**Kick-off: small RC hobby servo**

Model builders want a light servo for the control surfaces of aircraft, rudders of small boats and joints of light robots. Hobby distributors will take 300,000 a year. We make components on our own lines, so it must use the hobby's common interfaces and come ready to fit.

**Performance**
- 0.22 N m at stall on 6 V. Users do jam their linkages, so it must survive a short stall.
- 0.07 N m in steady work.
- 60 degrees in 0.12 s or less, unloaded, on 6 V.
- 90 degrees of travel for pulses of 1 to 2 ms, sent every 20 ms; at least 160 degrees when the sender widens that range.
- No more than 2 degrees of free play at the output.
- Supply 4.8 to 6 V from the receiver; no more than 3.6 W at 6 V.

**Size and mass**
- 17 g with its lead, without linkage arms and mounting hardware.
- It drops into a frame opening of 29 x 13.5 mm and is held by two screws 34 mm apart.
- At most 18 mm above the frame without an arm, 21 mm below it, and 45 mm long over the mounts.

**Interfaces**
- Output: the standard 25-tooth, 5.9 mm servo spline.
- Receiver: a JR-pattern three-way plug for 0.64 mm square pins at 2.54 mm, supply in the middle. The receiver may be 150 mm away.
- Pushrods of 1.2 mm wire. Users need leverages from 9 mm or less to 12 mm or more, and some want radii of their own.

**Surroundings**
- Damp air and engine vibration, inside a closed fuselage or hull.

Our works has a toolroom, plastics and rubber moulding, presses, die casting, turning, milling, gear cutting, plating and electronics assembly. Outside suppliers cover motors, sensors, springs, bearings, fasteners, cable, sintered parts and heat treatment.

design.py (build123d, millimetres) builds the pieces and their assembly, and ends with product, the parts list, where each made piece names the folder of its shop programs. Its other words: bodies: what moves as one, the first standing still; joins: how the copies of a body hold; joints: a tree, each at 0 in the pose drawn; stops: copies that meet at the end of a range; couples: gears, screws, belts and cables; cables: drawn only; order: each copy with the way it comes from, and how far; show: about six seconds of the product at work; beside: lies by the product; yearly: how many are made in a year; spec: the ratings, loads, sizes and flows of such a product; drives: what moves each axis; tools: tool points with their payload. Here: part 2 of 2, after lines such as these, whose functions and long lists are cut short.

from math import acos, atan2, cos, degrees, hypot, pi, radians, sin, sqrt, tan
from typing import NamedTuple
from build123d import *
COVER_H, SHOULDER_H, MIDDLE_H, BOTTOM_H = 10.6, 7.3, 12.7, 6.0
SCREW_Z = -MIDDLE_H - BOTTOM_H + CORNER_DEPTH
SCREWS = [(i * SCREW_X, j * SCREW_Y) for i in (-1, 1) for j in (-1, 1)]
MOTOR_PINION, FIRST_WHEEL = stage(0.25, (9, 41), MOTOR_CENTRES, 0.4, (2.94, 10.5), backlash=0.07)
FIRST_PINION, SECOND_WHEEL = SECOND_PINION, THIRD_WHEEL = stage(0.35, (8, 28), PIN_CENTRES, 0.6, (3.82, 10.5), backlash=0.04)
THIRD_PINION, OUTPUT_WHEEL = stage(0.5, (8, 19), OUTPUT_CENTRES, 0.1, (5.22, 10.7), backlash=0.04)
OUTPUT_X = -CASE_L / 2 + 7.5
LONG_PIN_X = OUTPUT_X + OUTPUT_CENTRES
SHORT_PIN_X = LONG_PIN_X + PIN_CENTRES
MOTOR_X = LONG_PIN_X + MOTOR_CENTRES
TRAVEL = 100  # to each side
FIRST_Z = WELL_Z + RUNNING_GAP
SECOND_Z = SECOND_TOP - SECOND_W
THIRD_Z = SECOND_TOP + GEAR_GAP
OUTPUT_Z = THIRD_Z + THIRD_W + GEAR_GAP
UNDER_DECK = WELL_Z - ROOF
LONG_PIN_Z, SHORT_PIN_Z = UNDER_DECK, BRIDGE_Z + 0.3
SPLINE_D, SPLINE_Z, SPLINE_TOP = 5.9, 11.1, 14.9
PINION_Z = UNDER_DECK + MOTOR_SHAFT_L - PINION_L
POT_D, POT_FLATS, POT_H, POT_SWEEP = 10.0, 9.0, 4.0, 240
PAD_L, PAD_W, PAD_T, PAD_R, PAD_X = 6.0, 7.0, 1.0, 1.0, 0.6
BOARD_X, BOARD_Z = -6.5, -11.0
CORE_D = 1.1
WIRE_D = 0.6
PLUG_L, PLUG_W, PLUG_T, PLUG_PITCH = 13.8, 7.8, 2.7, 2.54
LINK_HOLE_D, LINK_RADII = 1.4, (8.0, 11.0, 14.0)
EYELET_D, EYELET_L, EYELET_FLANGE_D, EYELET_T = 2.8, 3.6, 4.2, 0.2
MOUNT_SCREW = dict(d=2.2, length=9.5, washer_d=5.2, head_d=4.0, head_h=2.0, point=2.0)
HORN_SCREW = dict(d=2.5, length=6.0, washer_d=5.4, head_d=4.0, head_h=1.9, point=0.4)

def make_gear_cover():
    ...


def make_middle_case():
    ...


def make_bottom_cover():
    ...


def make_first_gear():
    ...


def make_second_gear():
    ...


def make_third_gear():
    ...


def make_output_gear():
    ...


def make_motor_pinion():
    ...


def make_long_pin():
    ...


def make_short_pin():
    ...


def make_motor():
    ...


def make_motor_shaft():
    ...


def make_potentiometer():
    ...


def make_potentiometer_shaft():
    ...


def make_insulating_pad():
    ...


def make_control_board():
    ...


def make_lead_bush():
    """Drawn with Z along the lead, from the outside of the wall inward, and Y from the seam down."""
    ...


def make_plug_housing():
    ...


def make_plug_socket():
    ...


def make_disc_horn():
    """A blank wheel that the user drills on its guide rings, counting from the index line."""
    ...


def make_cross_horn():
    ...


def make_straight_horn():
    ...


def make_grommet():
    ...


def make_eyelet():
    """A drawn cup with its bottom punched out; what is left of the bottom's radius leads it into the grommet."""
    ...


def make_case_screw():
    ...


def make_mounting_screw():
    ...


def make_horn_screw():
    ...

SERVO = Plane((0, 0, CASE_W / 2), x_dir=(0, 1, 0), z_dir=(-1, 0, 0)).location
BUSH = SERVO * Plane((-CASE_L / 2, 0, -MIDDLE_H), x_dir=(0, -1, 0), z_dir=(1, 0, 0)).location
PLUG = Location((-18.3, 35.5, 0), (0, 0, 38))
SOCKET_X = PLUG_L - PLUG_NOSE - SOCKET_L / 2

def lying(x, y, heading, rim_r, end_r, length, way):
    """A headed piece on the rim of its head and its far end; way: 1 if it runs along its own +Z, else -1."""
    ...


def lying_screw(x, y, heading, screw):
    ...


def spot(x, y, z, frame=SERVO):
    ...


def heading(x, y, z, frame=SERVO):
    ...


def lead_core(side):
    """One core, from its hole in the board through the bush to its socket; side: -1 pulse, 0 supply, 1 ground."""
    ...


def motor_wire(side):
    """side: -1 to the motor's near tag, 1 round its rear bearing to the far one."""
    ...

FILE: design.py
if __name__ == "__main__":
    case_screw, socket, grommet, eyelet = make_case_screw(), make_plug_socket(), make_grommet(), make_eyelet()
    mounting_screw, horn_screw = make_mounting_screw(), make_horn_screw()
    assembly = Compound(children=[
        SERVO * make_middle_case(),  # Middle case-1
        SERVO * make_gear_cover(),  # Gear cover-1
        SERVO * Pos(0, 0, -MIDDLE_H) * make_bottom_cover(),  # Bottom cover-1
        *[SERVO * Location((x, y, SCREW_Z), (180, 0, 0)) * case_screw for x, y in SCREWS],  # Case screw
        SERVO * Pos(MOTOR_X, 0, UNDER_DECK) * make_motor(),  # Motor-1
        SERVO * Pos(MOTOR_X, 0, UNDER_DECK) * make_motor_shaft(),  # Motor shaft-1
        SERVO * Pos(MOTOR_X, 0, PINION_Z) * make_motor_pinion(),  # Motor pinion-1
        SERVO * Pos(LONG_PIN_X, 0, LONG_PIN_Z) * make_long_pin(),  # Long pin-1
        SERVO * Pos(SHORT_PIN_X, 0, SHORT_PIN_Z) * make_short_pin(),  # Short pin-1
        SERVO * Pos(LONG_PIN_X, 0, FIRST_Z) * make_first_gear(),  # First gear-1
        SERVO * Pos(SHORT_PIN_X, 0, SECOND_Z) * make_second_gear(),  # Second gear-1
        SERVO * Pos(LONG_PIN_X, 0, THIRD_Z) * make_third_gear(),  # Third gear-1
        SERVO * Pos(OUTPUT_X, 0, OUTPUT_Z) * make_output_gear(),  # Output gear-1
        SERVO * Pos(OUTPUT_X, 0, UNDER_DECK) * make_potentiometer(),  # Potentiometer-1
        SERVO * Pos(OUTPUT_X, 0, UNDER_DECK) * make_potentiometer_shaft(),  # Potentiometer shaft-1
        SERVO * Pos(OUTPUT_X + PAD_X, 0, UNDER_DECK - POT_H - PAD_T) * make_insulating_pad(),  # Insulating pad-1
        SERVO * Pos(BOARD_X, 0, BOARD_Z) * make_control_board(),  # Control board-1
        BUSH * make_lead_bush(),  # Lead bush-1
        PLUG * make_plug_housing(),  # Plug housing-1
        *[PLUG * Pos(SOCKET_X, side * PLUG_PITCH, PLUG_T / 2) * socket for side in (-1, 0, 1)],  # Plug socket
        Location((24.2, -39.4, 0)) * make_disc_horn(),  # Disc horn-1
        Location((-11.3, -60.3, 0), (0, 0, -3)) * make_cross_horn(),  # Cross horn-1
        Location((-20, -41.5, 0), (0, 0, 22)) * make_straight_horn(),  # Straight horn-1
        Location((11.6, -66.3, 0)) * grommet,  # Grommet-1
        Location((-4.7, -52, 0)) * grommet,  # Grommet-2
        lying(-39.2, -35.8, -28, EYELET_FLANGE_D / 2, EYELET_D / 2, EYELET_L - EYELET_T, 1) * Pos(0, 0, -EYELET_T) * eyelet,  # Eyelet-1
        Location((0.2, -54.7, 0)) * eyelet,  # Eyelet-2
        lying_screw(-43.7, -39.6, -4, MOUNT_SCREW) * mounting_screw,  # Mounting screw-1
        lying_screw(4.6, -51.8, 8, MOUNT_SCREW) * mounting_screw,  # Mounting screw-2
        lying_screw(-28.2, -51.3, 225, HORN_SCREW) * horn_screw,  # Horn screw-1
        lying_screw(8.8, -57.4, 185, HORN_SCREW) * horn_screw,  # Horn screw-2
    ])

UP, DOWN = heading(0, 0, 1), heading(0, 0, -1)
MOTOR = "brushed DC motor N20, 6 V 0.6 A at stall, 13000 rpm, 2.4 mN m"
POTENTIOMETER = f"servo potentiometer 5 kohm linear, {POT_SWEEP} degrees, with board legs"
SERVO_PLUG = "JR servo plug, 3-way 2.54 mm, 3 A, with crimp sockets"
ACCESSORIES = ["Grommet-1", "Grommet-2", "Eyelet-1", "Eyelet-2", "Mounting screw-1", "Mounting screw-2", "Horn screw-1", "Horn screw-2",
               "Disc horn-1", "Straight horn-1", "Cross horn-1"]


def hinge(name, body, x):
    return {"name": name, "type": "hinge", "on": "case", "moves": body, "at": spot(x, 0, 0), "axis": UP}


def mesh(follows, drive, pinion, wheel, between):
    return {"follows": follows, "drive": drive, "ratio": -wheel.count / pinion.count, "between": between}


def own_thread(screw):
    return [{"male": True, "d": screw["d"], "pitch": -0.9, "from": [0, 0, 0], "to": [0, 0, -screw["length"]]}]


product = {
    "name": "Mini RC servo, 17 g",
    "yearly": 300000,
    "pieces": {
        "Middle case": {"folder": "middle_case", "material": "ABS", "finish": "#2b2c30 plastic"},
        "Gear cover": {"folder": "gear_cover", "material": "ABS", "finish": "#2b2c30 plastic"},
        "Bottom cover": {"folder": "bottom_cover", "material": "ABS", "finish": "#2b2c30 plastic"},
        "Case screw": {"bought": "TAPPING 1.4x22", "finish": "zinc steel"},
        "Motor": {"bought": MOTOR, "material": "steel", "finish": "zinc steel", "grams": 5.8},
        "Motor shaft": {"bought": MOTOR, "material": "steel", "finish": "steel", "grams": 0.11},
        "Motor pinion": {"folder": "motor_pinion", "material": "brass C360", "finish": "brass"},
        "Long pin": {"folder": "long_pin", "material": "bearing steel 100Cr6", "finish": "steel"},
        "Short pin": {"folder": "short_pin", "material": "bearing steel 100Cr6", "finish": "steel"},
        "First gear": {"folder": "first_gear", "material": "acetal (POM)", "finish": "white plastic"},
        "Second gear": {"folder": "second_gear", "material": "PA6-GF30", "finish": "white plastic"},
        "Third gear": {"folder": "third_gear", "material": "PA6-GF30", "finish": "white plastic"},
        "Output gear": {"folder": "output_gear", "material": "PA6-GF30", "finish": "white plastic"},
        "Potentiometer": {"bought": POTENTIOMETER, "material": "bakelite", "finish": "#b5622d plastic", "grams": 0.85},
        "Potentiometer shaft": {"bought": POTENTIOMETER, "material": "brass", "finish": "brass", "grams": 0.15},
        "Insulating pad": {"folder": "insulating_pad", "material": "foam", "finish": "dark grey foam"},
        "Control board": {"folder": "control_board", "material": "FR4", "finish": "green plastic"},
        "Lead bush": {"folder": "lead_bush", "material": "rubber NBR", "finish": "black rubber"},
        "Plug housing": {"bought": SERVO_PLUG, "material": "PA6", "finish": "#2b2c30 plastic", "grams": 0.2},
        "Plug socket": {"bought": SERVO_PLUG, "material": "phosphor bronze", "finish": "brass", "grams": 0.08},
        "Disc horn": {"folder": "disc_horn", "material": "PA6", "finish": "#f1efec plastic"},
        "Cross horn": {"folder": "cross_horn", "material": "PA6", "finish": "white plastic"},
        "Straight horn": {"folder": "straight_horn", "material": "PA6", "finish": "white plastic"},
        "Grommet": {"folder": "grommet", "material": "rubber NBR", "finish": "black rubber"},
        "Eyelet": {"folder": "eyelet", "material": "brass C260", "finish": "brass"},
        "Mounting screw": {"bought": "washer-head tapping screw 2.2 x 9.5, nickel plated", "material": "steel", "finish": "nickel",
                           "grams": 0.4, "threads": own_thread(MOUNT_SCREW)},
        "Horn screw": {"bought": "washer-head tapping screw 2.5 x 6, blackened", "material": "steel", "finish": "blackened steel",
                       "grams": 0.35, "threads": own_thread(HORN_SCREW)},
    },
    "bodies": {
        "case": ["Middle case-1"],
        "output shaft": ["Output gear-1", "Potentiometer shaft-1"],
        "third gear": ["Third gear-1"],
        "second gear": ["Second gear-1"],
        "first gear": ["First gear-1"],
        "rotor": ["Motor shaft-1", "Motor pinion-1"],
    },
    "joins": [
        ["Motor pinion-1", "Motor shaft-1", "press"],
        ["Output gear-1", "Potentiometer shaft-1", "press"],
        ["Long pin-1", "Middle case-1", "press"],
        ["Short pin-1", "Middle case-1", "press"],
        ["Motor-1", "Middle case-1", "glue"],
        ["Potentiometer-1", "Middle case-1", "glue"],
        ["Insulating pad-1", "Potentiometer-1", "glue"],
        ["Control board-1", "Potentiometer-1", "solder"],
    ],
    "joints": [
        {**hinge("output", "output shaft", OUTPUT_X), "range": [-TRAVEL, TRAVEL]},
        hinge("third gear", "third gear", LONG_PIN_X),
        hinge("second gear", "second gear", SHORT_PIN_X),
        hinge("first gear", "first gear", LONG_PIN_X),
        hinge("rotor", "rotor", MOTOR_X),
    ],
    "stops": [{"joint": "output", "at": end, "between": ["Output gear-1", "Middle case-1"]} for end in (-TRAVEL, TRAVEL)],
    "couples": [
        mesh("third gear", "output", THIRD_PINION, OUTPUT_WHEEL, ["Third gear-1", "Output gear-1"]),
        mesh("second gear", "third gear", SECOND_PINION, THIRD_WHEEL, ["Second gear-1", "Third gear-1"]),
        mesh("first gear", "second gear", FIRST_PINION, SECOND_WHEEL, ["First gear-1", "Second gear-1"]),
        mesh("rotor", "first gear", MOTOR_PINION, FIRST_WHEEL, ["Motor pinion-1", "First gear-1"]),
    ],
    # At 6 V: 2.4 mN m x 132.5 x 0.74 in the gears x 0.96 in bridge and lead = 0.226 N m at stall, a third of it in steady work;
    # 13000 rpm / 132.5 = 590 degrees a second, less a twentieth for friction
    "drives": [{"joint": "output", "by": ["Motor-1", "Motor shaft-1"], "rated": 0.07, "peak": 0.22, "speed": 550, "brake": False}],
    "tools": [{"on": "Output gear-1", "at": spot(OUTPUT_X - LINK_RADII[-1], 0, SPLINE_TOP), "payload_kg": 0.45}],
    # Supply: 4.8 to 6 V, up to 0.6 A, from the receiver through the red and brown cores to J1; it feeds the H-bridge Q1 to Q4.
    # Logic: 3.3 V, 6 mA, from the regulator U2; it feeds the controller U1 and the potentiometer's track.
    # Command: 1 to 2 ms every 20 ms on the orange core, through J1 and R1 to U1.
    # Motor: 0.6 A at stall, from the bridge (1.8 A; it drives, brakes or coasts, interlocked by Q5 and Q6) through two wires from the holes M1.
    # Potentiometer: 3.3 V, wiper and ground on its three legs in the holes RV1; the wiper goes to U1's 10-bit converter.
    # U1's program closes the loop, keeps the output 10 degrees short of its stops, and eases off when the output is blocked.
    # Before it reverses the motor, it brakes it to a standstill through the bridge.
    # There is no holding brake, fuse or stop button: the drive stops when the pulses or the supply cease.
    "cables": [
        *[{"d": CORE_D, "finish": f"{colour} plastic", "through": lead_core(side)} for side, colour in ((-1, "#f08a30"), (0, "#dc3440"), (1, "#5a2e26"))],
        *[{"d": WIRE_D, "finish": "white plastic", "through": motor_wire(side)} for side in (-1, 1)],
    ],
    "order": [
        {"put": ["Middle case-1"]},
        {"put": ["Long pin-1", "Short pin-1"], "from": UP, "travel": 15},
        {"group": "motor", "steps": [{"put": ["Motor-1", "Motor shaft-1"]}, {"put": ["Motor pinion-1"], "from": UP, "travel": 5}]},
        {"put": ["@motor"], "from": DOWN, "travel": 20},
        {"put": ["Potentiometer-1", "Potentiometer shaft-1"], "from": DOWN, "travel": 25},
        {"put": ["First gear-1"], "from": UP, "travel": 15},
        {"put": ["Second gear-1"], "from": UP, "travel": 15},
        {"put": ["Third gear-1"], "from": UP, "travel": 15},
        # The output gear is pressed down to the tower while an anvil backs the potentiometer; then teeth, pins and bearings are greased
        {"put": ["Output gear-1"], "from": UP, "travel": 15},
        {"put": ["Gear cover-1"], "from": UP, "travel": 20},
        {"put": ["Insulating pad-1"], "from": DOWN, "travel": 15},
        # The board comes programmed, with its motor wires, lead, plug and bush on it; each has a step of its own
        # The potentiometer's legs are then soldered on the board's open side, and the wires to the motor's tags, which stand clear of the case
        {"put": ["Control board-1"], "from": DOWN, "travel": 12},
        {"put": ["Plug housing-1", "Plug socket-1", "Plug socket-2", "Plug socket-3"], "from": [0, 0, 1], "travel": 20},
        # The bush, already on the lead, slides into its notch as the cover closes; here it goes into the cover first
        {"group": "bottom", "steps": [{"put": ["Bottom cover-1"]}, {"put": ["Lead bush-1"], "from": UP, "travel": 8}]},
        {"put": ["@bottom"], "from": DOWN, "travel": 12},
        {"put": [f"Case screw-{n}" for n in (1, 2, 3, 4)], "from": DOWN, "travel": 26},
        *[{"put": [name], "from": [0, 0, 1], "travel": 20} for name in ACCESSORIES],
    ],
    "show": [{"move": {"output": angle}, "seconds": seconds} for angle, seconds in ((90, 1.2), (-90, 2), (45, 1.4), (-45, 0.9), (0, 0.6))],
    "beside": ACCESSORIES,
    # Mass: the servo without horns and hardware; about 1.5 g of it is lead, wires, solder and grease, which are no pieces
    "spec": {"grams": 17, "volts": 6, "watts": 3.6, "loads": [{"joint": "output", "newton_metres": 0.22}]},
}
